**Kick-off: servo motor for gearboxes and feed axes**

Builders of packaging lines and feed axes want a brushless AC servo motor that bolts to a standard gearbox and runs from the 230 V servo drives they already own. We make electric motors and have our own winding, machining and assembly shops. Plan for 4,000 a year at a middle price.

**Duty**
- 11 Nm continuously at standstill, with no fan; short peaks of 30 Nm; speed up to 3,000 rpm.
- The drive gives 18 A continuously and 50 A at peak. It holds the axis, so no brake.
- Position must be known over many turns after a power cut. The drive reads absolute sine/cosine encoders.
- The drive has a thermistor input, and must be warned if any phase overheats.
- 700 N radially at the middle of the shaft end, and 200 N of thrust either way. Bearings last 20,000 hours at full speed.
- Rotor balanced to G2.5.

**Fit**
- IEC 60072 FF165 face: 130 mm spigot, four 12 mm holes on a 165 mm circle.
- Shaft end 24 x 50 mm, with an 8 x 7 x 40 mm key and an M8 hole in its end.
- Customers' cables have M23 plugs, six-pole for power and twelve-pole for signals. Both must plug in on the same side.
- Apart from the connectors, it stays within a 160 mm square and 320 mm behind the mounting face.
- No more than 20 kg.

**Surroundings and service**
- 0 to 40 °C, IP65, with gear oil splashing the shaft end.
- A fitter must be able to change the encoder without opening the motor around its windings.

**Our limits**
- Our coil winder lays wire through a 3 mm needle.
- Hand wiring must stay under 20 minutes a motor.

---

**What the drive can do to the motor**

The brief asks for 30 Nm at peak, but the drive can push 50 A. If the motor gives 0.77 Nm/A, that is about 38 Nm, so every piece between magnets and mounting bolts is sized for 38 Nm. The other load case is 700 N on the shaft end at full speed, with 200 N of thrust.

The mounting pattern decides the outline. The usual round flange for FF165 is 200 mm across, which breaks the 160 mm limit. A 142 mm square carries the same four holes in its corners, with 6 mm of metal outside each. The body then needs a waist behind the corners to leave room for the bolt heads.

**11 Nm without a fan**

I compare two windings. One spread over many slots runs smoothly, but its end turns cross each other and need about 40 mm at each end. Coils wound round single teeth need 16 mm. The motor comes to 287.5 mm behind the face with the short ones; with the same clearances, the long ones would make it about 335 mm, over the limit. I take twelve teeth and ten poles.

The rotor is 75 mm in diameter and 120 mm long over its magnets. At a rating of 12.7 Nm the shear at its surface is 12.7 / (2π × 0.0375² × 0.12), about 12 kPa, which I consider fair for a motor cooled only by its skin and flange. Each tooth carries two coils of 24 turns of 1.18 mm wire, and the eight coils of a phase form four parallel paths. At 17.2 A each wire carries 4.3 A, or 3.9 A/mm². I estimate 0.77 Nm/A hot, and 150 V generated at 3,000 rpm cold, which leaves the 230 V drive room to push current.

The winder's needle sets the slot mouth: 4 mm passes 3 mm with 0.5 mm on each side. It also costs copper, because the needle needs a lane between neighbouring coils. Only 39% of the winding space is copper.

The magnets sit on the rotor's surface: ten poles, each of three 40 mm lengths, glued between low ribs. At full speed a 19 g magnet pulls outward with 0.019 × 0.035 × 314², about 66 N. A 0.5 mm band of aramid and epoxy holds them at about 5 MPa. A steel sleeve would also hold, but would heat up in the stator's field. The band leaves a 0.75 mm air gap. Aluminium rings at both ends stop the magnets and give metal to drill for balancing.

Both cores are 0.35 mm electrical steel from one strip, since the rotor's sheet fits in the disc that the stator's bore leaves.

**An aluminium shell that grows more than the steel**

Iron for the shell would match the steel's expansion. But body and end castings hold about 1.4 litres of metal, and iron would add some 6 kg to a 17 kg motor. That breaks the 20 kg limit, so the shell is aluminium and its fits must allow for heat.

The stator is shrunk into the body 0.22 mm tight. With both at 110 °C the aluminium outgrows the steel by 130 × 11.5e-6 × 90 = 0.13 mm, so 0.09 mm of grip remains, and more when the core is the hotter. At 0 °C the body is stretched by at most 0.25/130, an average of about 133 MPa. 6063-T6 yields near 200 MPa, but the thinnest walls carry more than the average, so their stress must be worked out before this fit is tested.

The body is a 207 mm length of extrusion. At 4,000 a year a die pays, and the section brings its own screw channels. They lie outside the bore, so the screws never pierce the sealed space. Eight M5 screws hold the front flange, which carries the reaction torque and the motor's weight. At a modest 3 kN each, friction at 74 mm radius holds 8 × 3,000 × 0.15 × 0.074, about 270 Nm. Four are enough for the rear housing, where 12 kN of clamping faces the bearing spring's 300 N.

Flange and rear housing are gravity die cast in A356, which can be heat treated; ordinary pressure castings tend to blister in that oven. The small rear cover needs no such treatment and is pressure die cast.

Over the 187 mm between bearings the body outgrows the shaft by nearly 0.2 mm. If both bearings were fixed, the balls would carry that. So the front one, a 6207, locates the shaft both ways: a plate clamps its outer ring, and a circlip secures its inner ring. The rear one, a 6205, slides in its seat against a wave spring, with an O-ring to stop it creeping round. The spring gives 300 N cold. Its rate is 300/1.6, about 190 N/mm, so the 0.2 mm of growth leaves about 260 N hot against 200 N of thrust. The tolerances of spring and lengths must still be shown to take less than the 60 N between.

With the radial load 50.5 mm in front of its middle, the front bearing carries 700 × 237.5/187 = 890 N. With 500 N of thrust and preload, the equivalent load is about 1.45 kN against a rating near 25 kN: some 28,000 hours.

The shaft is C45; induction hardening of the seal's track isn't in the model yet. At the keyway, counting only a 20 mm round, 38 Nm gives 24 MPa in torsion, and 700 N at most 22 MPa in bending. Tripled for notches, they combine to about 140 MPa, against a fatigue limit near 250. The track is 34.85 mm, just under the bearing's 35 mm, so the bearing passes it without scoring. The seal's lip faces the gearbox, since oil is what must be kept out.

**Two cables and an encoder at the rear**

The encoder could sit inside the motor beside the rear bearing, but changing it would mean opening the motor. I put it behind a bulkhead, in a room with its own cover. One central screw holds it on the shaft. A thin steel tether stops its case from turning, yet gives when the shaft runs out.

Both receptacles stand on one flat pad above this room, 42 mm apart. Phase leads are 2.5 mm², and cross the bulkhead in a grommet. Three thermistors, one for each phase, are wired in series and cross in another. The signal harness is made on the bench and plugs into encoder and thermistors, which keeps fitting time short. The power leads must be crimped at the motor, so their loop is long enough to lift the receptacle 45 mm off its pad.

**Order of assembly**

The stator is insulated, wound, wedged, fitted with thermistors and varnished; then the body is heated to 180 °C and lowered over it. The rotor is built on the shaft, banded, magnetised and balanced. The front bearing goes into the flange under its plate, the shaft is pressed in and clipped, and the rotor is guided into the stator on a fixture, because its magnets pull sideways. Rear housing, shaft seal, grommets, receptacles and wiring follow, then encoder, cover and key.

**Against the brief**

- 11 Nm continuous: rated 12.7 Nm at 17.2 A; torque and temperature to be tested.
- 30 Nm peak: to be tested. The magnets alone already load the teeth heavily, so torque will not rise fully with current; a field calculation at 50 A must come first.
- 3,000 rpm: the generated voltage allows it; torque at that speed is to be tested.
- Position over many turns, and a warning from each phase: met, by a multi-turn absolute encoder and three thermistors.
- Shaft strength: met, at 140 MPa of 250. Hot preload: about 260 N against 200 N, open until its tolerances are added up. Bearing life: 28,000 hours calculated; grease and seal life to be tested.
- G2.5: to be tested on every rotor as it is balanced.
- Mounting face, shaft end and M23 plugs on one side: met, with a 130 mm spigot, four 12 mm holes on 165 mm, and a 24 x 50 mm shaft end with its key and M8 hole.
- Size: met, at 142 mm square of 160 and 287.5 mm long of 320. Mass: met, at about 17 kg.
- IP65, gear oil at the shaft and 0 to 40 °C: to be tested. Joint O-rings and cover gasket are squeezed by 20%.
- Encoder change: met, through the rear cover; the new encoder must be aligned to the magnets.
- 3 mm needle: met, with a 4 mm mouth.
- Hand wiring: I estimate 12 minutes; to be tested.
- Price: not costed; to be worked out before release.

Some weak spots stay open. The body may pass 100 °C. It carries a warning label, but buyers must still be asked whether they can guard it or need it cooler. Taking off the rear housing means removing the encoder, unplugging the thermistors, releasing the phase contacts, and pushing out the grommets. The pad's cable holes must be deburred inside by hand.

design.py (build123d, millimetres) builds the pieces and their assembly, and ends with product, the parts list, where each made piece names the folder of its shop programs. Its other words: bodies: what moves as one, the first standing still; joins: how the copies of a body hold; joints: a tree, each at 0 in the pose drawn; flexible: thin and springy; order: each copy with the way it comes from, and how far; show: about six seconds of the product at work; stands: false if it is held, hung or bolted down; mounted: what a wall, door or bench holds; in_place: wound, tied or threaded where it sits; yearly: how many are made in a year; spec: the ratings, loads, sizes and flows of such a product; harnesses: wires and cables with their ends, holds and runs, cut to length. Part 1 of 2:

FILE: design.py
"""Brushless AC servo motor: 230 V, 3000 rpm, 12.7 Nm at 17.2 A, multi-turn feedback, no brake.

Round pieces are built about z, which runs from the drive end to the rear; y is up.
"""
from math import cos, pi, radians, sin, tan

from build123d import *


FRAME, CORNER = 142, 8
SPIGOT_D, SPIGOT_H = 130, 3.5
BOLT_CIRCLE, BOLT_D = 165, 12
EAR_T, FLANGE_T = 11, 15
RECESS_D, RECESS_FLOOR_D, RECESS_Z = 123, 120, 1
POCKET_W, POCKET_DEPTH, RELIEF_R = 11.5, 7, 3.5
HALF, BREAK = FRAME / 2, 0.5
EDGE_BREAK = 0.3  # chamfer on those cut edges of both end shields that lie open to the hand

# Body, with eight M5 screw ports under its grooves
BODY_L, PANEL_W, WAIST_D = 207, 88, 141
PORT_OUT, PORT_ACROSS = 63.5, 38
GROOVE_W, GROOVE_DEPTH = 5, 4
PORT_NECK, PORT_THREAD = 2.4, 17
BORE_D, EXTRUDED_BORE_D, SEAT_DEPTH, FRONT_SEAT_DEPTH = 130, 128, 150, 10
PORT_PLACES = [Rot(0, 0, a) * Pos(PORT_OUT, s * PORT_ACROSS) for a in (0, 180, 90, 270) for s in (1, -1)]
SIDE_PORTS = PORT_PLACES[:4]
REAR_Z = FLANGE_T + BODY_L

# Both end shields enter the body by a register with an O-ring, and have a ribbed hub
REGISTER_D, REGISTER_L, REGISTER_BORE_D, LEAD_IN = BORE_D - 0.04, 8, 118, 1.5
O_RING_D, O_RING_CORD, O_GROOVE_D, O_GROOVE_W, O_GROOVE_Z = 126, 2, 126.8, 2.65, 2.35
RIBS, RIB_T, CAST_R, DRAFT, STOCK = 6, 5, 3, 2, 1.2
LEAN = tan(radians(DRAFT))

# Shaft seal, DIN 3760; its track is at the low end of h11, so that the bearing passes without touching it
SEAL_D, TRACK_D, SEAL_Z, SEAL_W, SEAL_RIBS, SEAL_LEAD_IN = 72, 34.85, 2, 10, 14, 2

# Bearings, ISO 15 (bore, inner ring, outside, width); a plate clamps the front one's outer ring, a DIN 471 circlip secures its inner ring
FRONT_BEARING, REAR_BEARING = (35, 46.8, 72, 17), (25, 33.6, 52, 15)
FRONT_BEARING_Z, FRONT_HUB_D, FRONT_WEB_Z, FRONT_LIP_D = 17, 92, 7, 64
FRONT_SHOULDER_Z = FRONT_BEARING_Z + FRONT_BEARING[3]
RETAINER_T, RETAINER_CIRCLE, RETAINER_NIP = 3, 81, 0.2
FRONT_HUB_Z = FRONT_SHOULDER_Z - RETAINER_NIP
RETAINER_SCREWS = PolarLocations(RETAINER_CIRCLE / 2, 4, 45).locations
SHAFT_CLIP_D, SHAFT_CLIP_T, SHAFT_GROOVE_W = 33, 1.5, 1.6

# The rear bearing slides in an O-ring that keeps it from creeping; its spring outweighs the rated thrust
REAR_SEAT_D, REAR_HUB_D, REAR_HUB_H, REAR_LIP_D, BULKHEAD_Z = REAR_BEARING[2] + 0.02, 64, 18, 36, 1
CREEP_CORD, CREEP_GROOVE_D, CREEP_GROOVE_W, CREEP_GROOVE_Z = 1.5, 54.5, 2, -10
SPRING_ID, SPRING_OD, SPRING_T, SPRING_GAP, SPRING_SET = 42, 51, 0.8, 3, 0.3
REAR_BEARING_Z = REAR_Z + BULKHEAD_Z - SPRING_GAP - REAR_BEARING[3]

# Rear housing and cover
REAR_L, PLATE_T, SCALLOP_D = 50, 6, 10.5
COVER_D, COVER_L, COVER_TAPER, COVER_EDGE_R = 139, 15.5, 4, 2
ROOM_D, CEILING_Y, BOSS_D, BOSS_Z, SPOT_D, SPOT_DEPTH = 122, 58.5, 10, 17, 10, 1
EARTH_AT, EARTH_TURN, LUG_T, LUG_L, LUG_WIRE_Z, WASHER_T = (44.5, 6), 100, 0.8, 16, 2.2, 0.5
COVER_CIRCLE, COVER_RIM_W, COVER_T, COVER_SEAT_Z, COVER_BOSS_D, COVER_WELL_D = 116, 5, 3, 7, 12, 8
GASKET_D, GASKET_T, REBATE_D, REBATE_DEPTH = 136, 1, 137, 0.8  # the cover's lip lands on metal when the gasket is squeezed by a fifth
COVER_Z = REAR_Z + REAR_L
COVER_SCREWS = PolarLocations(COVER_CIRCLE / 2, 4, 45).locations

# Receptacles, M23 x 1
SOCKET_Z, SOCKET_X, SOCKET_FLANGE, SOCKET_FLANGE_T, SOCKET_PITCH, SOCKET_THREAD_D = 20, 21, 28, 4.5, 22.6, 23
POWER_H, POWER_RING_Z, SIGNAL_H, SIGNAL_RING_Z = 34.5, 20, 24, 9.5
SOCKET_HOLE_D, SOCKET_HOLE_DEPTH, TAIL_L = 20, 20, 8
SOCKET_SCREWS = GridLocations(SOCKET_PITCH, SOCKET_PITCH, 2, 2).locations
POWER_PINS = PolarLocations(5.5, 6).locations
SIGNAL_PINS = PolarLocations(6.2, 9).locations + PolarLocations(2.2, 3).locations

# The stator's leads cross the bulkhead in grommets that grip them: place, window, bore
POWER_WINDOW, SENSOR_WINDOW, GROMMET_LIP = ((SOCKET_X, 43), 14, 5), ((-48, 0), 10, 1.5), 1.5

# A cushioned P-clip, DIN 3016, holds the signal harness on a boss like the earth's
CLIP_AT, CLIP_TURN, CLIP_BORE, CLIP_W, CLIP_T, CLIP_REACH = (-44, 16), 160, 4, 9, 1, 8

# Rotor and stator: 10 poles, 12 slots, 48 turns a phase in star give 0.77 Nm/A hot, and 150 V at 3000 rpm cold
STACK_L, STACK_Z, SHEET_T = 120, REAR_Z - SEAT_DEPTH, 0.35
ROTOR_BORE, ROTOR_D, POLES, MAGNET_T, MAGNET_ARC, SEGMENTS, BAND_T, AIR_GAP = 40, 67, 10, 3.5, 30, 3, 0.5, 0.75
BAND_D = ROTOR_D + 2 * (MAGNET_T + BAND_T)
BALANCE_BORE, BALANCE_T = ROTOR_BORE - 0.05, 8  # 0.09 tight, since aluminium outgrows the shaft
COLLAR_Z, ROTOR_END_Z = STACK_Z - BALANCE_T, STACK_Z + STACK_L + BALANCE_T
STATOR_D, STATOR_BORE = BORE_D + 0.22, BAND_D + 2 * AIR_GAP  # the shrink fit is still 0.1 tight with the body at 110 C
SLOTS, TOOTH_W, SLOT_IN, SLOT_OUT, SLOT_R, SLOT_MOUTH = 12, 10, 40.5, 59, 1.5, 4  # the mouth passes a 3 mm winding needle
LINER_T, LINER_CUFF, WEDGE_T, WEDGE_PLAY, END_TURN_L = 0.3, 3, 1.5, 0.05, 16
SLOT_TURNS = PolarLocations(0, SLOTS, 180 / SLOTS).locations

# The middle of the end turns; on the rear ones lie the leads and the thermistors' beads
TURNS_R, BEAD_L, BEAD_W, BEAD_T = (SLOT_IN + WEDGE_T + SLOT_OUT) / 2 + 1, 10, 4, 2.5

# End insulators: a rounded cap on each tooth, as high as the liners' cuffs, between two cheeks
CAP_R, CHEEK_H, INNER_CHEEK, OUTER_CHEEK, CHEEK_DRAFT = 2, 10, (38.5, SLOT_IN), (60.3, 62.5), 1
PEG_D, PEG_L, PEG_CIRCLE = 3, 4, 120
PEG_SLOT = (3.7, 3.1)  # radial slots in the core centre the pegs, and take up the scatter of their shrinkage
PEGS = PolarLocations(PEG_CIRCLE / 2, 4).locations

# Encoder and its tether
ENCODER_Z, ENCODER_D, ENCODER_L, ENCODER_HUB_D, ENCODER_CIRCLE, STUB_D, STUB_L = REAR_Z + BOSS_Z, 50, 32, 20, 40, 12, 14
TETHER_T, TETHER_W, TETHER_CORNER, TETHER_WINDOW, TETHER_HUB_D, TETHER_HOLE_D, TETHER_SPAN = 0.5, 74, 12, 52, 48, 28, 86
BLADE_L, BLADE_W, BLADE_SLOT, NECK_W = 44, 1, 1.2, 9
HEADER, HEADER_WALL, HEADER_DEPTH, HEADER_R, HEADER_Z = (11.2, 6.7), 1, 6, 28, 24  # the mouth of its socket, for a Nano-Fit 2 x 4 plug
ENCODER_SCREWS = PolarLocations(ENCODER_CIRCLE / 2, 3).locations
TETHER_SCREWS = PolarLocations(TETHER_SPAN / 2, 2, 90).locations

# Shaft end, IEC 60072, with a DIN 6885 A key (width, height, length, depth in the shaft) and a countersunk M8 hole
SHAFT_D, SHAFT_L = 24, 50
KEY, KEY_Z, KEY_TIGHT = (8, 7, 40, 4), -26.5, 0.03  # keyways are P9
RELIEF_W, RELIEF_DEPTH, SHAFT_CHAMFER = 2, 0.2, 0.8
SHAFT_STEPS = [  # diameter, from, to; the bearing seats are k5, the rotor seat is 0.04 tight
    (SHAFT_D, -SHAFT_L, 0),
    (TRACK_D, 0, FRONT_BEARING_Z),
    (FRONT_BEARING[0] + 0.01, FRONT_BEARING_Z, FRONT_SHOULDER_Z),
    (44, FRONT_SHOULDER_Z, COLLAR_Z),
    (ROTOR_BORE + 0.04, COLLAR_Z, ROTOR_END_Z + 1),
    (31, ROTOR_END_Z + 1, REAR_BEARING_Z),
    (REAR_BEARING[0] + 0.01, REAR_BEARING_Z, REAR_BEARING_Z + REAR_BEARING[3] + 1),
    (ENCODER_HUB_D, REAR_BEARING_Z + REAR_BEARING[3] + 1, ENCODER_Z),
    (STUB_D - 0.01, ENCODER_Z, ENCODER_Z + STUB_L),
]
TRACK, COLLAR, FRONT_JOURNALS, REAR_JOURNALS = SHAFT_STEPS[1], SHAFT_STEPS[3], SHAFT_STEPS[:3:2], SHAFT_STEPS[4::2]

# Labels: length, height, middle along the motor
LABEL_T, NAME_LABEL, WARNING_LABEL = 0.2, (63, 24, 47.5), (48, 32, 197)

# Metric threads: pitch, clearance hole, and for blind holes the tapped and the drilled depth
PITCH, CLEAR = {3: 0.5, 4: 0.7, 5: 0.8, 8: 1.25}, {3: 3.4, 4: 4.5, 5: 5.5}
TAPPED = {3: (8, 9), 4: (11, 13), 8: (20, 24)}
CORE_D = {d: round(d - p + 0.01, 1) for d, p in PITCH.items()}
CENTRE_D = {4: 5.5, 8: 9.5}
UP = (Align.CENTER, Align.CENTER, Align.MIN)


def section(*points):
    """A half section through (radius, z) points, to be revolved about z."""
    return Plane.XZ * Face(Wire.make_polygon(points))


def tapped_hole(d):
    """A blind tapped hole that runs down from z = 0."""
    (thread, drilled), r = TAPPED[d], CORE_D[d] / 2
    return Solid.revolve(section((0, 0), (d / 2, 0), (d / 2, -thread), (r, -thread), (r, -drilled), (0, -drilled - 0.6 * r)), 360, Axis.Z)


def rounds(part, z, r):
    """The edges about the axis at height z whose radius is about r."""
    return [e for e in part.edges().filter_by(GeomType.CIRCLE) if (e.arc_center - Vector(0, 0, z)).length < 0.01 and abs(e.radius - r) < 1.5]


def body_outline(inner_r):
    """Four flat panels round a circular waist, which leaves room for the mounting bolts."""
    with BuildSketch() as s:
        Circle(WAIST_D / 2)
        Rectangle(FRAME, PANEL_W)
        Rectangle(PANEL_W, FRAME)
        fillet([v for v in s.vertices() if max(abs(v.X), abs(v.Y)) < HALF - 1], inner_r)
        fillet([v for v in s.vertices() if max(abs(v.X), abs(v.Y)) > HALF - 0.1], 1)
    return s.sketch


def register(z, way):
    """The register's outside, from the joint face at z to its tip."""
    r, root, far = REGISTER_D / 2, O_GROOVE_D / 2, O_GROOVE_Z + O_GROOVE_W
    points = [(r, 0), (r, O_GROOVE_Z), (root, O_GROOVE_Z), (root, far), (r, far), (r, REGISTER_L - LEAD_IN), (r - BREAK, REGISTER_L)]
    return [(radius, z + way * along) for radius, along in points]


def ribbed_hollow(hub_d, rib_h, depth=35):
    """The cast room between a bearing hub and the register: its floor is z = 0."""
    with BuildPart() as p:
        hub, ring, lean = hub_d / 2, REGISTER_BORE_D / 2, depth * LEAN
        revolve(section((hub, 0), (ring, 0), (ring + lean, depth), (hub - lean, depth)), Axis.Z)
        with BuildSketch(), PolarLocations((hub + ring) / 2, RIBS, 90):
            Rectangle(ring - hub + 6, RIB_T)
        extrude(amount=rib_h, taper=DRAFT, mode=Mode.SUBTRACT)
        fillet([e for e in p.edges() if e.center().Z < rib_h - 1], CAST_R / 2)
    return p.part


def flange_hollow():
    return Pos(0, 0, FRONT_WEB_Z) * ribbed_hollow(FRONT_HUB_D, FLANGE_T + REGISTER_L - FRONT_WEB_Z - 2)


def make_front_flange():
    seal, lip, seat, spigot = SEAL_D / 2, FRONT_LIP_D / 2, FRONT_BEARING[2] / 2, SPIGOT_D / 2
    with BuildPart() as p:
        with BuildSketch() as s:
            Rectangle(FRAME, FRAME)
            chamfer(s.vertices(), CORNER)
        extrude(amount=EAR_T)
        extrude(body_outline(RELIEF_R), amount=FLANGE_T)
        revolve(section((0, -SPIGOT_H), (spigot - BREAK, -SPIGOT_H), (spigot, BREAK - SPIGOT_H), (spigot, 0),
                        *register(FLANGE_T, 1), (0, FLANGE_T + REGISTER_L)), Axis.Z)
        Cylinder(FRONT_HUB_D / 2 + 1, FRONT_HUB_Z, align=UP)
        add(flange_hollow(), mode=Mode.SUBTRACT)
        # Recess, then the seats of seal and bearing, one on each side of a shoulder
        revolve(section((0, -SPIGOT_H), (RECESS_D / 2, -SPIGOT_H), (RECESS_FLOOR_D / 2, RECESS_Z), (seal + SEAL_LEAD_IN / 3, RECESS_Z),
                        (seal, RECESS_Z + SEAL_LEAD_IN), (seal, SEAL_Z + SEAL_W), (lip, SEAL_Z + SEAL_W), (lip, FRONT_BEARING_Z), (seat, FRONT_BEARING_Z),
                        (seat, FRONT_HUB_Z - BREAK), (seat + BREAK, FRONT_HUB_Z), (0, FRONT_HUB_Z)), Axis.Z, mode=Mode.SUBTRACT)
        with Locations((0, 0, FRONT_HUB_Z)), Locations(RETAINER_SCREWS):
            add(tapped_hole(4), mode=Mode.SUBTRACT)
        with BuildSketch(), Locations(PORT_PLACES), Locations((POCKET_W / 2, 0)):
            SlotCenterToCenter(POCKET_W, POCKET_W)
        extrude(amount=POCKET_DEPTH, mode=Mode.SUBTRACT)
        with Locations(PORT_PLACES):
            Hole(CLEAR[5] / 2)
        with PolarLocations(BOLT_CIRCLE / 2, 4, 45):
            Hole(BOLT_D / 2)
    return p.part


def make_bearing_retainer():
    with BuildPart() as p:
        add(make_ring(FRONT_LIP_D, FRONT_HUB_D, RETAINER_T))
        with Locations(RETAINER_SCREWS):
            Hole(CLEAR[4] / 2)
    return p.part


def body_section():
    """The extruded section."""
    with BuildSketch() as s:
        add(body_outline(1.5))
        with Locations(PORT_PLACES):
            Circle(CORE_D[5] / 2, mode=Mode.SUBTRACT)
            with Locations((HALF - PORT_OUT, 0)):
                Rectangle(2 * (HALF - PORT_OUT), PORT_NECK, mode=Mode.SUBTRACT)
                Rectangle(2 * GROOVE_DEPTH, GROOVE_W, mode=Mode.SUBTRACT)
        fillet([v for v in s.vertices() if max(abs(v.X), abs(v.Y)) > PORT_OUT and min(abs(v.X), abs(v.Y)) < PORT_ACROSS + 3], BREAK)
        Circle(EXTRUDED_BORE_D / 2, mode=Mode.SUBTRACT)
    return s.sketch


def make_body():
    r = BORE_D / 2
    with BuildPart() as p:
        extrude(body_section(), amount=BODY_L)
        for end, depth, ports in ((Pos(), FRONT_SEAT_DEPTH, PORT_PLACES), (Pos(0, 0, BODY_L) * Rot(180, 0, 0), SEAT_DEPTH, SIDE_PORTS)):
            revolve(end * section((0, 0), (r + BREAK, 0), (r, LEAD_IN), (r, depth), (0, depth)), Axis.Z, mode=Mode.SUBTRACT)
            with Locations([end * port for port in ports]):
                Cylinder(5 / 2, PORT_THREAD, align=UP, mode=Mode.SUBTRACT)
    return p.part


def room_outline(d, boss_d):
    """The encoder's room, with the bosses of the cover screws blended into its wall."""
    with BuildSketch() as s:
        Circle(d / 2)
        with Locations(COVER_SCREWS), Locations((boss_d / 2, 0)):
            SlotCenterToCenter(boss_d, boss_d, mode=Mode.SUBTRACT)
        fillet([v for v in s.vertices() if Vector(v).length > d / 2 - 0.01 and abs(v.Y) > boss_d], 2)
    return s.sketch


def rear_casting():
    """The rear housing with its machining stock; z = 0 is the joint face."""
    top, floor = REAR_L + STOCK, Plane.XY.offset(PLATE_T)
    with BuildPart() as room:
        extrude(room_outline(ROOM_D, BOSS_D + 2 * top * LEAN), amount=top, taper=-DRAFT)
        split(bisect_by=Plane((0, CEILING_Y, 0), z_dir=(0, 1, -LEAN)), keep=Keep.BOTTOM)  # metal under the receptacles' screws
        with Locations(*TETHER_SCREWS, EARTH_AT, CLIP_AT):
            Cone(BOSS_D / 2, BOSS_D / 2 - 0.5, BOSS_Z + STOCK - PLATE_T, align=UP, mode=Mode.SUBTRACT)
        fillet(room.edges().group_by(Axis.Z)[0], CAST_R / 2)
    with BuildPart() as p:
        with BuildSketch(Plane.XY.offset(-STOCK)):
            Circle(WAIST_D / 2)
        extrude(amount=top + STOCK, taper=DRAFT / 2)
        with BuildSketch(floor), Locations(SIDE_PORTS):
            Circle(SCALLOP_D / 2)
        extrude(amount=top, taper=-DRAFT / 2, mode=Mode.SUBTRACT)
        with BuildSketch(Plane.XY.offset(-STOCK)):
            RectangleRounded(FRAME, PANEL_W, 1)
            RectangleRounded(PANEL_W, FRAME, 1)
        extrude(amount=PLATE_T + STOCK, taper=DRAFT / 2)
        with BuildSketch(Plane.XY.offset(-STOCK)):
            Rectangle(PANEL_W, HALF + STOCK + 0.5, align=(Align.CENTER, Align.MIN))
        extrude(amount=top + STOCK, taper=DRAFT / 2)
        for d, h in ((REGISTER_D + 2 * STOCK, REGISTER_L), (REAR_HUB_D + 2, REAR_HUB_H)):
            with BuildSketch(Plane.XY.offset(-STOCK)):
                Circle(d / 2)
            extrude(amount=-h, taper=DRAFT)
        fillet(rounds(p, -STOCK, REGISTER_D / 2 + STOCK), CAST_R / 2)
        add(floor * room.part, mode=Mode.SUBTRACT)
        add(Pos(0, 0, BULKHEAD_Z) * Rot(180, 0, 0) * ribbed_hollow(REAR_HUB_D, REGISTER_L - 1), mode=Mode.SUBTRACT)
        seat, lip, bottom = REAR_SEAT_D / 2 - STOCK, REAR_LIP_D / 2 - STOCK, -REAR_HUB_H - STOCK
        revolve(section((0, bottom), (seat, bottom), (seat + bottom * LEAN, BULKHEAD_Z - STOCK), (lip, BULKHEAD_Z - STOCK),
                        (lip + PLATE_T * LEAN, PLATE_T), (0, PLATE_T)), Axis.Z, mode=Mode.SUBTRACT)
        fillet(rounds(p, BULKHEAD_Z - STOCK, seat), CAST_R / 2)
        for place, d, _ in (POWER_WINDOW, SENSOR_WINDOW):
            with Locations((*place, BULKHEAD_Z)):
                Cone(d / 2, d / 2 + 0.5, PLATE_T - BULKHEAD_Z, align=UP, mode=Mode.SUBTRACT)
    return p.part


def make_rear_housing():
    seat, pad = REAR_SEAT_D / 2, Plane((0, HALF, SOCKET_Z), x_dir=(1, 0, 0), z_dir=(0, 1, 0))
    with BuildPart() as p:
        add(rear_casting())
        # Joint face, register, bearing seat and cover face are machined
        revolve(section((REAR_LIP_D / 2, PLATE_T), (REAR_LIP_D / 2, BULKHEAD_Z), (seat, BULKHEAD_Z), (seat, BREAK - REAR_HUB_H), (seat + BREAK, -REAR_HUB_H),
                        (REAR_HUB_D / 2 + 5, -REAR_HUB_H), (REAR_HUB_D / 2 + 5, -REGISTER_L), *register(0, -1)[::-1],
                        (FRAME, 0), (FRAME, REAR_L), (REAR_LIP_D / 2, REAR_L)), Axis.Z, mode=Mode.INTERSECT)
        with Locations((0, 0, CREEP_GROOVE_Z)):
            Cylinder(CREEP_GROOVE_D / 2, CREEP_GROOVE_W, mode=Mode.SUBTRACT)
        split(bisect_by=pad, keep=Keep.BOTTOM)
        with Locations(pad), Locations((SOCKET_X, 0), (-SOCKET_X, 0)):
            Hole(SOCKET_HOLE_D / 2, SOCKET_HOLE_DEPTH)
            with Locations(SOCKET_SCREWS):
                add(tapped_hole(3), mode=Mode.SUBTRACT)
        with Locations((0, 0, PLATE_T - SPOT_DEPTH)), Locations(SIDE_PORTS):
            Cylinder(SPOT_D / 2, SPOT_DEPTH, align=UP, mode=Mode.SUBTRACT)
            Hole(CLEAR[5] / 2, PLATE_T)
        with Locations((0, 0, REAR_L)), Locations(COVER_SCREWS):
            add(tapped_hole(4), mode=Mode.SUBTRACT)
        for d, places in ((3, TETHER_SCREWS), (4, [EARTH_AT, CLIP_AT])):
            with Locations((0, 0, BOSS_Z)), Locations(places):
                Cylinder(BOSS_D / 2 + 1, 2 * STOCK, align=UP, mode=Mode.SUBTRACT)
                add(tapped_hole(d), mode=Mode.SUBTRACT)
    return p.part


def make_rear_cover(stock=0):
    """A die-cast cup; its rim is z = 0, and is faced and rebated for the gasket."""
    r, lean = COVER_D / 2, tan(radians(COVER_TAPER))
    with BuildPart() as room:
        extrude(room_outline(COVER_D - 2 * COVER_RIM_W, COVER_BOSS_D), amount=COVER_L - COVER_T, taper=COVER_TAPER)
        fillet(room.edges().group_by(Axis.Z)[-1], CAST_R / 2)
        if stock:
            extrude(room.faces().sort_by(Axis.Z)[0], amount=stock)
    with BuildPart() as p:
        revolve(section((0, -stock), (r + stock * lean, -stock), (r - COVER_L * lean, COVER_L), (0, COVER_L)), Axis.Z)
        fillet(p.edges().sort_by(Axis.Z)[-1], COVER_EDGE_R)
        add(room.part, mode=Mode.SUBTRACT)
        with Locations((0, 0, -stock)):
            Cylinder(REBATE_D / 2 - stock, REBATE_DEPTH, align=UP, mode=Mode.SUBTRACT)
        hole, well = CLEAR[4] / 2, COVER_WELL_D / 2
        with Locations(COVER_SCREWS):
            add(Solid.revolve(section((0, -1), (hole + 0.4, -1), (hole, COVER_SEAT_Z), (well, COVER_SEAT_Z), (well + 0.6, COVER_L), (0, COVER_L)), 360, Axis.Z),
                mode=Mode.SUBTRACT)
    return p.part


def make_cover_gasket():
    with BuildPart() as p:
        with BuildSketch() as s:
            Circle(GASKET_D / 2)
            Circle(ROOM_D / 2 + 2, mode=Mode.SUBTRACT)
            with Locations(COVER_SCREWS):
                Circle(COVER_BOSS_D / 2)
                Circle(CLEAR[4] / 2, mode=Mode.SUBTRACT)
        extrude(amount=GASKET_T)
    return p.part


def between_teeth(start, end, inset):
    """The corners of a trapezium along x that stands inset off two parallel-sided teeth."""
    a = pi / SLOTS
    inner, outer = (u * tan(a) - (TOOTH_W / 2 + inset) / cos(a) for u in (start, end))
    return (start, -inner), (end, -outer), (end, outer), (start, inner)


def slot(start, inset=0):
    """A stator slot, from start outward."""
    with BuildSketch() as s:
        Polygon(*between_teeth(start, SLOT_OUT - inset, inset), align=None)
        fillet(s.vertices().group_by(Axis.X)[-1], SLOT_R - inset)
    return s.sketch


def make_stator_core(stock=0):
    with BuildPart() as p:
        with BuildSketch():
            Circle(STATOR_D / 2 + stock)
            Circle(STATOR_BORE / 2, mode=Mode.SUBTRACT)
            with Locations(SLOT_TURNS):
                add(slot(SLOT_IN), mode=Mode.SUBTRACT)
                with Locations((SLOT_IN, 0)):
                    Rectangle(10, SLOT_MOUTH, mode=Mode.SUBTRACT)
            with Locations(PEGS):
                SlotOverall(*PEG_SLOT, mode=Mode.SUBTRACT)
        extrude(amount=STACK_L)
    return p.part


def make_end_insulator():
    """It lies on the core at z = 0, with its pegs toward +z."""
    lean = CHEEK_H * tan(radians(CHEEK_DRAFT))
    with BuildPart() as cap:
        with BuildSketch(Plane.YZ.offset(sum(INNER_CHEEK) / 2)) as s:
            Rectangle(TOOTH_W, LINER_CUFF, align=(Align.CENTER, Align.MAX))
            fillet(s.vertices().group_by(Axis.Y)[0], CAP_R)
        extrude(amount=(sum(OUTER_CHEEK) - sum(INNER_CHEEK)) / 2)
    with BuildPart() as p:
        for inside, outside in (INNER_CHEEK, OUTER_CHEEK):
            revolve(section((inside, 0), (outside, 0), (outside - lean, -CHEEK_H), (inside + lean, -CHEEK_H)), Axis.Z)
        with BuildSketch(), Locations(SLOT_TURNS), Locations((SLOT_IN, 0)):
            Rectangle(10, SLOT_MOUTH)
        extrude(amount=-CHEEK_H, taper=-CHEEK_DRAFT, mode=Mode.SUBTRACT)
        with PolarLocations(0, SLOTS):
            add(cap.part)
        with Locations(PEGS):
            Cone(PEG_D / 2, PEG_D / 2 - 0.1, PEG_L, align=UP)
    return p.part


def make_slot_liner():
    with BuildPart() as p:
        with BuildSketch():
            add(slot(SLOT_IN))
            add(slot(SLOT_IN, LINER_T), mode=Mode.SUBTRACT)
        extrude(amount=STACK_L + 2 * LINER_CUFF)
    return p.part


def wedge_section():
    return between_teeth(SLOT_IN, SLOT_IN + WEDGE_T, LINER_T + WEDGE_PLAY)


def make_slot_wedge():
    """It lies under the tooth tips, between the legs of the liner."""
    with BuildPart() as p:
        with BuildSketch():
            Polygon(*wedge_section(), align=None)
        extrude(amount=STACK_L + 2 * LINER_CUFF)
    return p.part


def make_winding():
    """The room that the three phases fill: the slots and both rings of end turns."""
    # 1.9 kg of wire, the papers between phases and the star point are one solid
    inner = SLOT_IN + WEDGE_T
    with BuildPart() as p:
        with BuildSketch(Plane.XZ), Locations((TURNS_R, STACK_L / 2)), GridLocations(0, STACK_L + LINER_CUFF + END_TURN_L, 1, 2):
            RectangleRounded(SLOT_OUT - inner, END_TURN_L - LINER_CUFF, 4)
        revolve(axis=Axis.Z)
        with BuildSketch(Plane.XY.offset(STACK_L / 2)), Locations(SLOT_TURNS):
            add(slot(inner, LINER_T))
        extrude(amount=(STACK_L + END_TURN_L) / 2, both=True)
    return p.part


def make_key(width, height, length):
    """Along z, its underside on y = 0."""
    with BuildPart() as p:
        with BuildSketch(Plane.ZX):
            SlotOverall(length, width)
        extrude(amount=height)
    return p.part


def make_shaft():
    c, end = SHAFT_CHAMFER, ENCODER_Z + STUB_L
    with BuildPart() as p:
        for d, z0, z1 in SHAFT_STEPS:
            front, rear, r = c * (z0 < COLLAR_Z), c * (z1 >= COLLAR_Z), d / 2
            foot = TRACK_D / 2 if z0 == FRONT_BEARING_Z else r - front  # the bearing's seat rises gently from the track
            revolve(section(*dict.fromkeys([(0, z0), (foot, z0), (r, z0 + front), (r, z1 - rear), (r - rear, z1), (0, z1)])), Axis.Z)
        grooves = [(d - 2 * RELIEF_DEPTH, z - RELIEF_W, z) for d, _, z in FRONT_JOURNALS]
        grooves += [(d - 2 * RELIEF_DEPTH, z, z + RELIEF_W) for d, z, _ in REAR_JOURNALS]
        for d, z0, z1 in grooves + [(SHAFT_CLIP_D, FRONT_BEARING_Z - SHAFT_GROOVE_W, FRONT_BEARING_Z)]:
            revolve(section((d / 2, z0), (d, z0), (d, z1), (d / 2, z1)), Axis.Z, mode=Mode.SUBTRACT)
        add(Pos(0, SHAFT_D / 2 - KEY[3], KEY_Z) * make_key(KEY[0] - KEY_TIGHT, *KEY[1:3]), mode=Mode.SUBTRACT)
        for d, face in ((8, Pos(0, 0, -SHAFT_L) * Rot(180, 0, 0)), (4, Pos(0, 0, end))):
            add(face * tapped_hole(d), mode=Mode.SUBTRACT)
            revolve(face * section((0, 0), (CENTRE_D[d] / 2, 0), (0, -CENTRE_D[d] / 2 / tan(pi / 6))), Axis.Z, mode=Mode.SUBTRACT)
    return p.part


def make_rotor_core(stock=0):
    with BuildPart() as p:
        with BuildSketch():
            Circle(ROTOR_D / 2)
            with PolarLocations(ROTOR_D / 2, POLES):
                Rectangle(2, 3.2)  # ribs space the magnets
            Circle(ROTOR_BORE / 2 - stock, mode=Mode.SUBTRACT)
        extrude(amount=STACK_L)
    return p.part


def make_magnet():
    r, length = ROTOR_D / 2, STACK_L / SEGMENTS
    with BuildPart() as p:
        revolve(Rot(0, 0, -MAGNET_ARC / 2) * section((r, 0), (r + MAGNET_T, 0), (r + MAGNET_T, length), (r, length)), Axis.Z, MAGNET_ARC)
    return p.part


def make_ring(bore, outside, width):
    with BuildPart() as p:
        Cylinder(outside / 2, width, align=UP)
        Hole(bore / 2)
    return p.part


def make_rotor_band():
    return make_ring(BAND_D - 2 * BAND_T, BAND_D, STACK_L)


def make_balance_ring():
    """One at each end of the magnets: a stop for them, a cheek for the band, and metal to drill away."""
    # The balancing holes differ from rotor to rotor, and are left out
    return make_ring(BALANCE_BORE, BAND_D, BALANCE_T)


def make_tether():
    """A cross-slide of blades: hub to frame gives along x, frame to ears along y; both are stiff against turning."""
    with BuildPart() as p:
        with BuildSketch() as s:
            Rectangle(TETHER_W, TETHER_W)
            chamfer(s.vertices(), TETHER_CORNER)
            RectangleRounded(TETHER_WINDOW, TETHER_WINDOW, (TETHER_WINDOW - BLADE_L) / 2, mode=Mode.SUBTRACT)
            Circle(TETHER_HUB_D / 2)
            Rectangle(TETHER_WINDOW + BLADE_W, NECK_W)
            with Locations(TETHER_SCREWS):
                Circle(NECK_W / 2)
                Rectangle((TETHER_SPAN - TETHER_W + BLADE_W) / 2, NECK_W, align=(Align.MAX, Align.CENTER))
            fillet([v for v in s.vertices() if abs(min(abs(v.X), abs(v.Y)) - NECK_W / 2) < 0.01 and abs(v.Y) < TETHER_W / 2 + 1], BREAK)
            for turn, span in ((0, TETHER_WINDOW + 2 * BLADE_W + BLADE_SLOT), (90, TETHER_W - 2 * BLADE_W - BLADE_SLOT)):
                with PolarLocations(span / 2, 2, turn):
                    SlotOverall(BLADE_L, BLADE_SLOT, rotation=90, mode=Mode.SUBTRACT)
            Circle(TETHER_HOLE_D / 2, mode=Mode.SUBTRACT)
            with Locations(ENCODER_SCREWS + TETHER_SCREWS):
                Circle(CLEAR[3] / 2, mode=Mode.SUBTRACT)
        extrude(amount=TETHER_T)
    return p.part


def make_label(length, height, _):
    with BuildPart() as p:
        with BuildSketch():
            RectangleRounded(length, height, 1)
        extrude(amount=LABEL_T)
    return p.part


# Bought parts

def make_bearing(bore, ring, outside, width):
    """Inner ring with its raceway, and outer ring with the path of the balls."""
    # Sealed on both sides and greased for life; balls, cage and seals are one with the outer ring
    pitch_r, ball_r = (bore + outside) / 4, 0.3 * (outside - bore) / 2
    with BuildPart() as inner:
        add(make_ring(bore, ring, width))
        with Locations((0, 0, width / 2)):
            Torus(pitch_r, ball_r + 0.02, mode=Mode.SUBTRACT)
    with BuildPart() as outer:
        add(make_ring(ring + 0.6, outside, width))
        with Locations((0, 0, width / 2)):
            Torus(pitch_r, ball_r)
    return inner.part, outer.part


def make_circlip(groove_d, width, thickness):
    """DIN 471."""
    r = groove_d / 2
    with BuildPart() as p:
        with BuildSketch():
            Circle(r + width)
            Circle(r, mode=Mode.SUBTRACT)
            with PolarLocations(r + 0.75 * width, 2, 78, 24, endpoint=True):
                Circle(0.65 * width)
                Circle(1.25, mode=Mode.SUBTRACT)
            Polygon((0, 0), (0.16 * r, 2 * r), (-0.16 * r, 2 * r), align=None, mode=Mode.SUBTRACT)
        extrude(amount=thickness)
    return p.part


def make_wave_spring():
    """Three waves."""
    rise = (SPRING_GAP + SPRING_SET - SPRING_T) / 2  # free, it is 4.6 high; drawn a little into its two seats
    turns = [k * pi / 18 for k in range(36)]
    rims = [Edge.make_spline([(r * cos(t), r * sin(t), rise * (1 + cos(3 * t))) for t in turns], periodic=True) for r in (SPRING_ID / 2, SPRING_OD / 2)]
    with BuildPart() as p:
        add(Solid.extrude(Face.make_surface_from_curves(*rims), (0, 0, SPRING_T)))
    return p.part


def make_shaft_seal():
    """Its open side faces the machine, to keep gear oil out; lip and case are drawn into their seats."""
    lip, case = TRACK_D / 2 - 0.2, SEAL_D / 2 + 0.1
    with BuildPart() as p:
        revolve(section((case, 0), (case, SEAL_W), (lip + 2, SEAL_W), (lip, 3.5), (lip + 1.5, 1.5), (lip + 3, 1.5), (lip + 3, 2.5), (lip + 4.5, 2.5),
                        (lip + 5, 3.5), (lip + 5, 6), (lip + 6, 7), (case - 4, 7), (case - 3, 6), (case - 2.5, 0)), Axis.Z)
        with BuildSketch(Plane.XY.offset(1)), PolarLocations(case - 3, SEAL_RIBS):
            Rectangle(2, 5)
        extrude(amount=7)
    return p.part


def make_o_ring(bore, cord):
    with BuildPart() as p:
        Torus((bore + cord) / 2, cord / 2)
    return p.part


def make_grommet(window_d, bore_d):
    """Its groove takes the bulkhead, from z = 0."""
    bore, neck, lip, t = bore_d / 2, window_d / 2, window_d / 2 + GROMMET_LIP, PLATE_T - BULKHEAD_Z
    with BuildPart() as p:
        revolve(section((bore, -GROMMET_LIP), (neck, -GROMMET_LIP), (lip, 0), (neck, 0), (neck, t), (lip, t), (neck, t + GROMMET_LIP), (bore, t + GROMMET_LIP)), Axis.Z)
    return p.part


def make_receptacle(height, ring_z, pins, pin_d, fluted):
    # The contacts sit in an insulating insert, which is drawn as one with them and the shell
    r, t = SOCKET_THREAD_D / 2, SOCKET_FLANGE_T
    groove = [(r - 0.5, ring_z - 1), (10.1, ring_z - 1), (10.1, ring_z + 1), (r - 0.5, ring_z + 1)]
    if fluted:
        shell = [(12.2, t), (12.2, ring_z - 2), (r - 0.5, ring_z - 2), *groove, (r, ring_z + 1.5), (r, height - 5), (r - 0.6, height - 4.5), (r - 0.6, height)]
    else:
        shell = [(12, t), (12, t + 2), (r - 0.5, t + 3), *groove, (r - 0.5, ring_z + 2.5), (r - 1, ring_z + 3.5), (r, ring_z + 4.5), (r, height - 1), (r - 0.6, height)]
    with BuildPart() as p:
        with BuildSketch():
            RectangleRounded(SOCKET_FLANGE, SOCKET_FLANGE, 2.5)
            with Locations(SOCKET_SCREWS):
                Circle(1.6, mode=Mode.SUBTRACT)
        extrude(amount=t)
        revolve(section((0, -4), (9, -4), (9, t), *shell, (9.2, height), (9.2, height - 14), (0, height - 14)), Axis.Z)
        add(make_ring(21.8, 25.8, 1.2), mode=Mode.SUBTRACT)  # groove of the flange seal
        if fluted:
            with BuildSketch(Plane.XY.offset(t)), PolarLocations(12, 12):
                Rectangle(2, 3.2)
            extrude(amount=ring_z - 2 - t)
        with Locations((0, 0, height)), PolarLocations(10, 4):
            Box(4, 2 if fluted else 3, 2, mode=Mode.SUBTRACT)  # notches in the rim
        with Locations((0, 0, -TAIL_L)), Locations(pins):
            Cylinder(pin_d / 2, TAIL_L + height - 5, align=UP)
    return p.part


def make_encoder_case():
    with BuildPart() as p:
        add(make_ring(ENCODER_HUB_D + 0.2, ENCODER_D, ENCODER_L - 1))
        for wall, mode in ((HEADER_WALL, Mode.ADD), (0, Mode.SUBTRACT)):
            with BuildSketch(Plane.YZ.offset(-HEADER_R)), Locations((0, HEADER_Z)):
                Rectangle(HEADER[0] + 2 * wall, HEADER[1] + 2 * wall)
            extrude(amount=HEADER_DEPTH, mode=mode)
        with Locations(ENCODER_SCREWS):
            Cylinder(3 / 2, 7, align=UP, mode=Mode.SUBTRACT)
    return p.part


def make_encoder_hub():
    with BuildPart() as p:
        add(make_ring(CLEAR[4], ENCODER_HUB_D, ENCODER_L))
        Cylinder(STUB_D / 2, STUB_L + 1, align=UP, mode=Mode.SUBTRACT)
    return p.part


def make_earth_lug():
    with BuildPart() as p:
        with BuildSketch():
            Circle(4)
            Rectangle(LUG_L, 4, align=(Align.MIN, Align.CENTER))
            Circle(2.15, mode=Mode.SUBTRACT)
        extrude(amount=LUG_T)
        with BuildSketch(Plane.YZ.offset(LUG_L)), Locations((0, LUG_WIRE_Z)):
            Circle(2.1)
        extrude(amount=-7)
    return p.part


def make_thermistor():
    with BuildPart() as p:
        Box(BEAD_L, BEAD_W, BEAD_T, align=UP)
        fillet(p.edges().filter_by(Axis.Z), 1.5)
    return p.part


def make_cable_clip():
    """Its two tabs lie on z = 0 round the screw, and its loop runs along y."""
    # The band and its cushion are one solid
    r = CLIP_BORE / 2 + CLIP_T
    with BuildPart() as p:
        with BuildSketch():
            Circle(CLIP_W / 2)
            Rectangle(CLIP_REACH, CLIP_W, align=(Align.MIN, Align.CENTER))
            Circle(CLEAR[4] / 2, mode=Mode.SUBTRACT)
        extrude(amount=CLIP_T)
        with BuildSketch(Plane.XZ), Locations((CLIP_REACH, r)):
            Circle(r)
            Circle(CLIP_BORE / 2, mode=Mode.SUBTRACT)
        extrude(amount=CLIP_W / 2, both=True)
    return p.part


def make_cap_screw(d, length):
    """ISO 4762."""
    head, key = {4: (7, 3), 5: (8.5, 4)}[d]
    with BuildPart() as p:
        revolve(section((0, -length), (0.38 * d, -length), (d / 2, 0.12 * d - length), (d / 2, 0), (head / 2, 0), (head / 2, 0.9 * d), (head / 2 - 0.08 * d, d), (0, d)), Axis.Z)
        with BuildSketch(Plane.XY.offset(d)):
            RegularPolygon(key / 2, 6, major_radius=False)
        extrude(amount=-0.55 * d, mode=Mode.SUBTRACT)
    return p.part


def make_pan_screw(d, length):
    """ISO 7045."""
    head, high = {3: (5.6, 2.4), 4: (8, 3.1)}[d]
    with BuildPart() as p:
        revolve(section((0, -length), (0.38 * d, -length), (d / 2, 0.12 * d - length), (d / 2, 0), (head / 2, 0), (head / 2, high), (0, high)), Axis.Z)
        fillet(p.edges().sort_by(Axis.Z)[-1], 0.55 * high)
        with Locations((0, 0, high)), PolarLocations(0, 2, 0, 180):
            Box(d, 0.22 * d, high, mode=Mode.SUBTRACT)
    return p.part


MOTOR = Plane((0, 0, HALF), x_dir=(-1, 0, 0), z_dir=(0, 1, 0)).location
FLIP = Rot(180, 0, 0)
POLE_TURNS = [Rot(0, 0, 360 * (k + 0.5) / POLES) for k in range(POLES)]
END_TURN_Z = STACK_Z + STACK_L + END_TURN_L


def at(z, x=0, y=0):
    """A place on the motor, z behind the mounting face."""
    return MOTOR * Pos(x, y, z)


def on_turns(angle, out=0, lift=0):
    """A place on the rear end turns, out from their middle; x runs along them toward greater angles."""
    return at(END_TURN_Z + lift) * Rot(0, 0, angle) * Pos(TURNS_R + out, 0) * Rot(0, 0, 90)

POWER, SIGNAL = (at(REAR_Z + SOCKET_Z, s * SOCKET_X, HALF) * Rot(-90, 0, 0) for s in (1, -1))
EARTH = at(ENCODER_Z, *EARTH_AT) * Rot(0, 0, EARTH_TURN)
CLIP = at(ENCODER_Z, *CLIP_AT) * Rot(0, 0, CLIP_TURN)
POWER_GROMMET, SENSOR_GROMMET = (at(REAR_Z + BULKHEAD_Z, *window[0]) for window in (POWER_WINDOW, SENSOR_WINDOW))
# Coils two teeth apart belong to different phases
BEADS = [on_turns(tooth * 360 / SLOTS) for tooth in (4, 6, 8)]

if __name__ == "__main__":
    front_inner, front_outer = make_bearing(*FRONT_BEARING)
    rear_inner, rear_outer = make_bearing(*REAR_BEARING)
    liner, wedge, magnet, lock_washer = make_slot_liner(), make_slot_wedge(), make_magnet(), make_ring(4.3, 8, WASHER_T)
    body_screw, cover_screw, socket_screw, tether_screw = make_cap_screw(5, 20), make_cap_screw(4, 16), make_pan_screw(3, 10), make_pan_screw(3, 6)
    joint_ring, plug_ring, flange_ring = make_o_ring(O_RING_D, O_RING_CORD), make_o_ring(20, 1.5), make_o_ring(22, 1.5)
    insulator, bead, balance_ring, retainer_screw = make_end_insulator(), make_thermistor(), make_balance_ring(), make_cap_screw(4, 12)
    ring_z = O_GROOVE_Z + O_GROOVE_W / 2
    assembly = Compound(children=[
        at(FLANGE_T) * make_body(),  # Body-1
        at(0) * make_front_flange(),  # Front flange-1
        at(REAR_Z) * make_rear_housing(),  # Rear housing-1
        at(COVER_Z) * make_rear_cover(),  # Rear cover-1
        at(COVER_Z) * make_cover_gasket(),  # Cover gasket-1
        *[at(z) * joint_ring for z in (FLANGE_T + ring_z, REAR_Z - ring_z)],  # Joint O-ring
        *[at(POCKET_DEPTH) * place * FLIP * body_screw for place in PORT_PLACES],  # Flange screw
        *[at(REAR_Z + PLATE_T - SPOT_DEPTH) * place * body_screw for place in SIDE_PORTS],  # Housing screw
        *[at(COVER_Z + COVER_SEAT_Z) * place * cover_screw for place in COVER_SCREWS],  # Cover screw
        at(STACK_Z) * make_stator_core(),  # Stator core-1
        *[place * insulator for place in (at(STACK_Z), at(STACK_Z + STACK_L) * FLIP)],  # End insulator
        *[at(STACK_Z - LINER_CUFF) * turn * liner for turn in SLOT_TURNS],  # Slot liner
        *[at(STACK_Z - LINER_CUFF) * turn * wedge for turn in SLOT_TURNS],  # Slot wedge
        at(STACK_Z) * make_winding(),  # Winding-1
        *[place * bead for place in BEADS],  # Thermistor
        POWER_GROMMET * make_grommet(*POWER_WINDOW[1:]),  # Grommet-1
        SENSOR_GROMMET * make_grommet(*SENSOR_WINDOW[1:]),  # Sensor grommet-1
        at(0) * make_shaft(),  # Shaft-1
        at(KEY_Z, 0, SHAFT_D / 2 - KEY[3]) * make_key(*KEY[:3]),  # Drive key-1
        *[at(z) * balance_ring for z in (COLLAR_Z, STACK_Z + STACK_L)],  # Balance ring
        at(STACK_Z) * make_rotor_core(),  # Rotor core-1
        *[at(STACK_Z + k * STACK_L / SEGMENTS) * turn * magnet for k in range(SEGMENTS) for turn in POLE_TURNS],  # Magnet
        at(STACK_Z) * make_rotor_band(),  # Rotor band-1
        at(FRONT_BEARING_Z) * front_inner,  # Front bearing inner ring-1
        at(FRONT_BEARING_Z) * front_outer,  # Front bearing outer ring-1
        at(REAR_BEARING_Z) * rear_inner,  # Rear bearing inner ring-1
        at(REAR_BEARING_Z) * rear_outer,  # Rear bearing outer ring-1
        at(FRONT_SHOULDER_Z) * make_bearing_retainer(),  # Bearing retainer-1
        *[at(FRONT_SHOULDER_Z + RETAINER_T) * place * retainer_screw for place in RETAINER_SCREWS],  # Retainer screw
        at(REAR_Z + CREEP_GROOVE_Z) * make_o_ring(REAR_BEARING[2], CREEP_CORD),  # Bearing O-ring-1
        at(FRONT_BEARING_Z - SHAFT_CLIP_T) * make_circlip(SHAFT_CLIP_D, 3.9, SHAFT_CLIP_T),  # Shaft circlip-1
        at(REAR_BEARING_Z + REAR_BEARING[3] - SPRING_SET / 2) * make_wave_spring(),  # Wave spring-1
        at(SEAL_Z) * make_shaft_seal(),  # Shaft seal-1
        at(ENCODER_Z + TETHER_T) * make_encoder_case(),  # Encoder case-1
        at(ENCODER_Z) * make_encoder_hub(),  # Encoder hub-1
        at(ENCODER_Z + ENCODER_L) * lock_washer,  # Encoder washer-1
        at(ENCODER_Z + ENCODER_L + WASHER_T) * make_cap_screw(4, 25),  # Encoder screw-1
        at(ENCODER_Z) * make_tether(),  # Tether-1
        *[at(ENCODER_Z) * place * FLIP * tether_screw for place in ENCODER_SCREWS],  # Tether screw
        *[at(ENCODER_Z + TETHER_T) * place * tether_screw for place in TETHER_SCREWS],  # Tether screw
        EARTH * make_earth_lug(),  # Earth lug-1
        EARTH * Pos(0, 0, LUG_T) * lock_washer,  # Earth washer-1
        EARTH * Pos(0, 0, LUG_T + WASHER_T) * make_pan_screw(4, 10),  # Earth screw-1
        CLIP * make_cable_clip(),  # Cable clip-1
        CLIP * Pos(0, 0, CLIP_T) * make_pan_screw(4, 10),  # Clip screw-1
        POWER * make_receptacle(POWER_H, POWER_RING_Z, POWER_PINS, 2, True),  # Power receptacle-1
        SIGNAL * make_receptacle(SIGNAL_H, SIGNAL_RING_Z, SIGNAL_PINS, 1, False),  # Signal receptacle-1
        *[place * Pos(0, 0, z) * plug_ring for place, z in ((POWER, POWER_RING_Z), (SIGNAL, SIGNAL_RING_Z))],  # Plug O-ring
        *[place * Pos(0, 0, 0.6) * flange_ring for place in (POWER, SIGNAL)],  # Receptacle O-ring
        *[place * Pos(0, 0, SOCKET_FLANGE_T) * hole * socket_screw for place in (POWER, SIGNAL) for hole in SOCKET_SCREWS],  # Receptacle screw
        at(NAME_LABEL[2], -HALF) * Rot(0, -90, 0) * make_label(*NAME_LABEL),  # Name label-1
        at(WARNING_LABEL[2], -HALF) * Rot(0, -90, 0) * make_label(*WARNING_LABEL),  # Warning label-1
    ])


def copies(name, count, first=1):
    return [f"{name}-{k}" for k in range(first, first + count)]


def put(names, way, travel):
    return {"put": names, "from": way, "travel": travel}


def made(name, material, finish, **more):
    return {name: {"folder": name.lower().replace(" ", "_"), "material": material, "finish": finish, **more}}


def thread(male, d, pitch, start, end):
    return {"male": male, "d": d, "pitch": pitch, "from": start, "to": end}


FRONT, REAR, TOP, BOTTOM, SIDE = [0, -1, 0], [0, 1, 0], [0, 0, 1], [0, 0, -1], [1, 0, 0]
LINERS, WEDGES, MAGNETS = copies("Slot liner", SLOTS), copies("Slot wedge", SLOTS), copies("Magnet", POLES * SEGMENTS)
ENCODER = "multi-turn absolute sin/cos encoder 50 mm, 12 mm blind hollow shaft, 7 to 12 V"
INSULATORS, THERMISTORS, RINGS = copies("End insulator", 2), copies("Thermistor", 3), copies("Balance ring", 2)


def xyz(place):
    return [round(c, 2) for c in place.position]


def toward(place, x=0, y=0, z=0):
    """A direction of a place, in the product's frame."""
    return [round(c, 3) for c in (place * Pos(x, y, z)).position - place.position]


def in_room(z, x, y):
    """A point in the encoder's room, z behind the joint face."""
    return xyz(at(REAR_Z + z, x, y))


def phase_end(angle, out):
    """A lead is fused to the four wires of its phase, under a glass sleeve."""
    place = on_turns(angle, out)
    return {"on": "Winding-1", "by": "weld", "at": xyz(place), "out": toward(place, x=1, z=0.4)}


def bead_end(k, side):
    """Where leads leave a thermistor."""
    place = BEADS[k] * Pos(side * BEAD_L / 2, 0, BEAD_T / 2)
    return {"on": THERMISTORS[k], "by": "lead", "at": xyz(place), "out": toward(place, x=side), "row": toward(place, y=1), "pitch": 1}


def receptacle_end(copy, place, pins, **more):
    """The crimp contacts of a receptacle."""
    tails = place * Pos(0, 0, -TAIL_L)
    return {"on": "Rear housing-1", "drawn": copy, "after": copy, "by": f"M23 {len(pins)}", "at": xyz(tails), "out": toward(place, z=-1),
            "pins": {str(n): xyz(tails * pin) for n, pin in enumerate(pins, 1)}, **more}


def taped(angle, out, lift):
    """Glass tape on the end turns, varnished in with them."""
    place = on_turns(angle, out, lift)
    return {"by": "tape", "on": "Winding-1", "at": xyz(place), "along": toward(place, x=1)}


def gripped(copy, place):
    return {"by": copy, "after": copy, "at": xyz(place * Pos(0, 0, (PLATE_T - BULKHEAD_Z) / 2)), "along": REAR}


# Phases and earth. The loop behind the grommet lets the receptacle be wired 45 mm above its pad; pins 5 and 6, for a brake, stay free
PHASES, PHASE_AMPS, POWER_WIRE = [("U", 1, "brown"), ("V", 2, "black"), ("W", 4, "grey")], 17.2, "2.5 mm2 PTFE 600 V"
POWER_LEADS = {
    "name": "Power", "after": "Thermistor-1",
    "ends": {"U": phase_end(8, -4), "V": phase_end(-15, -1), "W": phase_end(-30, 3),
             "power": receptacle_end("Power receptacle-1", POWER, POWER_PINS, amps=30, fitted_in_place=True),
             "earth": {"on": "Rear housing-1", "drawn": "Earth lug-1", "after": "Earth lug-1", "by": "ring M4",
                       "at": xyz(EARTH * Pos(LUG_L, 0, LUG_WIRE_Z)), "out": toward(EARTH, x=1)}},
    "holds": {"tape1": taped(12, 2, 2.5), "tape2": taped(38, -1, 2.5), "grommet": gripped("Grommet-1", POWER_GROMMET),
              "fork": {"at": in_room(37, 29, 45), "along": REAR}},
    "runs": [*[{"via": via, "cover": "white sleeve"} for via in (["U", 25, "tape2"], ["V", 24, "tape1"], ["W", 39, "tape1"])],
             ["tape1", 24, "tape2", 31, "grommet", 35, "fork"], ["earth", 34, in_room(26, 33, 32), "fork"],
             {"via": ["fork", 58, in_room(47, 20, 46), in_room(38, 11, 49), in_room(27, 15, 51), "power"], "cover": "ties"}],
    "wires": [*[[net, f"power.{pin}", f"{net}.1", f"{POWER_WIRE} {colour}", PHASE_AMPS] for net, pin, colour in PHASES],
              ["PE", "power.3", "earth.1", f"{POWER_WIRE} green-yellow"]],
}

# The three thermistors in series. They belong to the stator, and meet the signal harness at a latched plug pair
FINE_WIRE, PTC_AMPS = "AWG26 PTFE 600 V", 0.002
PLUG_PAIR = {"by": "Nano-Fit 2", "at": in_room(25, -47, -6), "row": REAR, "after": "Signal receptacle-1"}
THERMISTOR_LEADS = {
    "name": "Thermistors", "after": "Thermistor-1",
    "ends": {"ptc1": bead_end(0, 1), "ptc2a": bead_end(1, -1), "ptc2b": bead_end(1, 1), "ptc3": bead_end(2, -1),
             "plug": {**PLUG_PAIR, "out": BOTTOM, "mates": "Signal.ptc", "fitted_in_place": True}},
    "holds": {"tape1": taped(155, 0, 1), "tape2": taped(205, 0, 1), "grommet": gripped("Sensor grommet-1", SENSOR_GROMMET)},
    "runs": [["ptc1", 27, "tape1", 18, "ptc2a"], ["ptc3", 27, "tape2", 18, "ptc2b"], ["tape1", 32, "grommet"], ["tape2", 32, "grommet"],
             {"via": ["grommet", 60, in_room(14, -48, -15), in_room(19, -47, -27), "plug"], "cover": "twisted"}],
    "wires": [[net, start, end, f"{FINE_WIRE} {colour}", PTC_AMPS] for net, start, end, colour in (
        ("PTC1", "plug.1", "ptc1.1", "white"), ("PTC link 1", "ptc1.2", "ptc2a.1", "yellow"),
        ("PTC link 2", "ptc2b.1", "ptc3.1", "yellow"), ("PTC2", "ptc3.2", "plug.2", "black"))],
}

# Encoder and thermistors to the signal receptacle: made on the bench, and fed in through the pad with both plugs on
ENCODER_WIRES = [  # in the order of the encoder's pins, and twisted in these pairs: net, the receptacle's pin, colour, amps
    ("+Us", 12, "red", 0.15), ("GND", 10, "blue", 0.15),
    ("+SIN", 5, "white", 0.01), ("REFSIN", 6, "brown", 0.01),
    ("+COS", 4, "pink", 0.01), ("REFCOS", 1, "black", 0.01),
    ("DATA+", 2, "grey", 0.06), ("DATA-", 3, "violet", 0.06),
]
SIGNAL_HARNESS = {
    "name": "Signal", "after": "Signal receptacle-1",
    "ends": {"signal": receptacle_end("Signal receptacle-1", SIGNAL, SIGNAL_PINS, amps=7),
             "encoder": {"on": "Encoder case-1", "after": "Tether screw-5", "by": "Nano-Fit 2x4",
                         "at": xyz(at(ENCODER_Z + TETHER_T + HEADER_Z, -HEADER_R)), "out": SIDE, "row": BOTTOM},
             "ptc": {**PLUG_PAIR, "out": TOP, "mates": "Thermistors.plug"}},
    "holds": {"clip": {"by": "Cable clip-1", "after": "Cable clip-1", "at": xyz(CLIP * Pos(CLIP_REACH, 0, CLIP_T + CLIP_BORE / 2)), "along": toward(CLIP, y=1)}},
    "runs": [{"via": ["signal", 59, in_room(22, -27, 45), in_room(26, -34, 33), "clip"], "cover": "braid"},
             {"via": ["clip", 50, in_room(34, -55, -2), "encoder"], "cover": "braid"},
             {"via": ["clip", 20, "ptc"], "cover": "twisted"}],
    "wires": [*[[net, f"signal.{pin}", f"encoder.{k}", f"{FINE_WIRE} {colour}", amps] for k, (net, pin, colour, amps) in enumerate(ENCODER_WIRES, 1)],
              ["PTC1", "signal.7", "ptc.1", f"{FINE_WIRE} yellow", PTC_AMPS], ["PTC2", "signal.8", "ptc.2", f"{FINE_WIRE} orange", PTC_AMPS]],
}

product = {
    "name": "Brushless AC servo motor",
    "yearly": 4000,
    "pieces": {
        **made("Body", "aluminium 6063-T6", "#3b3b40 paint"),
        # Both A356 castings are heat treated to T6 before they are machined
        **made("Front flange", "aluminium A356", "aluminium"),
        **made("Rear housing", "aluminium A356", "aluminium"),
        **made("Rear cover", "aluminium A380", "aluminium"),
        **made("Cover gasket", "rubber FKM", "black rubber"),
        **made("Stator core", "electrical steel M270-35A", "steel"),
        **made("End insulator", "PPS-GF40", "black plastic"),
        **made("Slot liner", "aramid paper", "#e8e4d4 plastic"),
        **made("Slot wedge", "G10 laminate", "#b9c48a plastic"),
        **made("Winding", "copper winding", "copper"),
        **made("Shaft", "steel C45", "steel"),
        **made("Rotor core", "electrical steel M270-35A", "steel"),
        **made("Balance ring", "aluminium 6061-T6", "aluminium"),
        **made("Bearing retainer", "mild steel S235", "zinc steel"),
        **made("Rotor band", "insulation winding", "#c9a93a plastic"),  # aramid filament in epoxy
        **made("Tether", "stainless spring steel 301", "stainless steel"),
        **made("Name label", "polyester film", "black plastic"),
        **made("Warning label", "polyester film", "black plastic"),
        "Magnet": {"bought": "NdFeB N38SH arc magnet R37 x R33.5 x 30 deg x 40", "material": "magnet NdFeB", "finish": "nickel", "grams": 19},
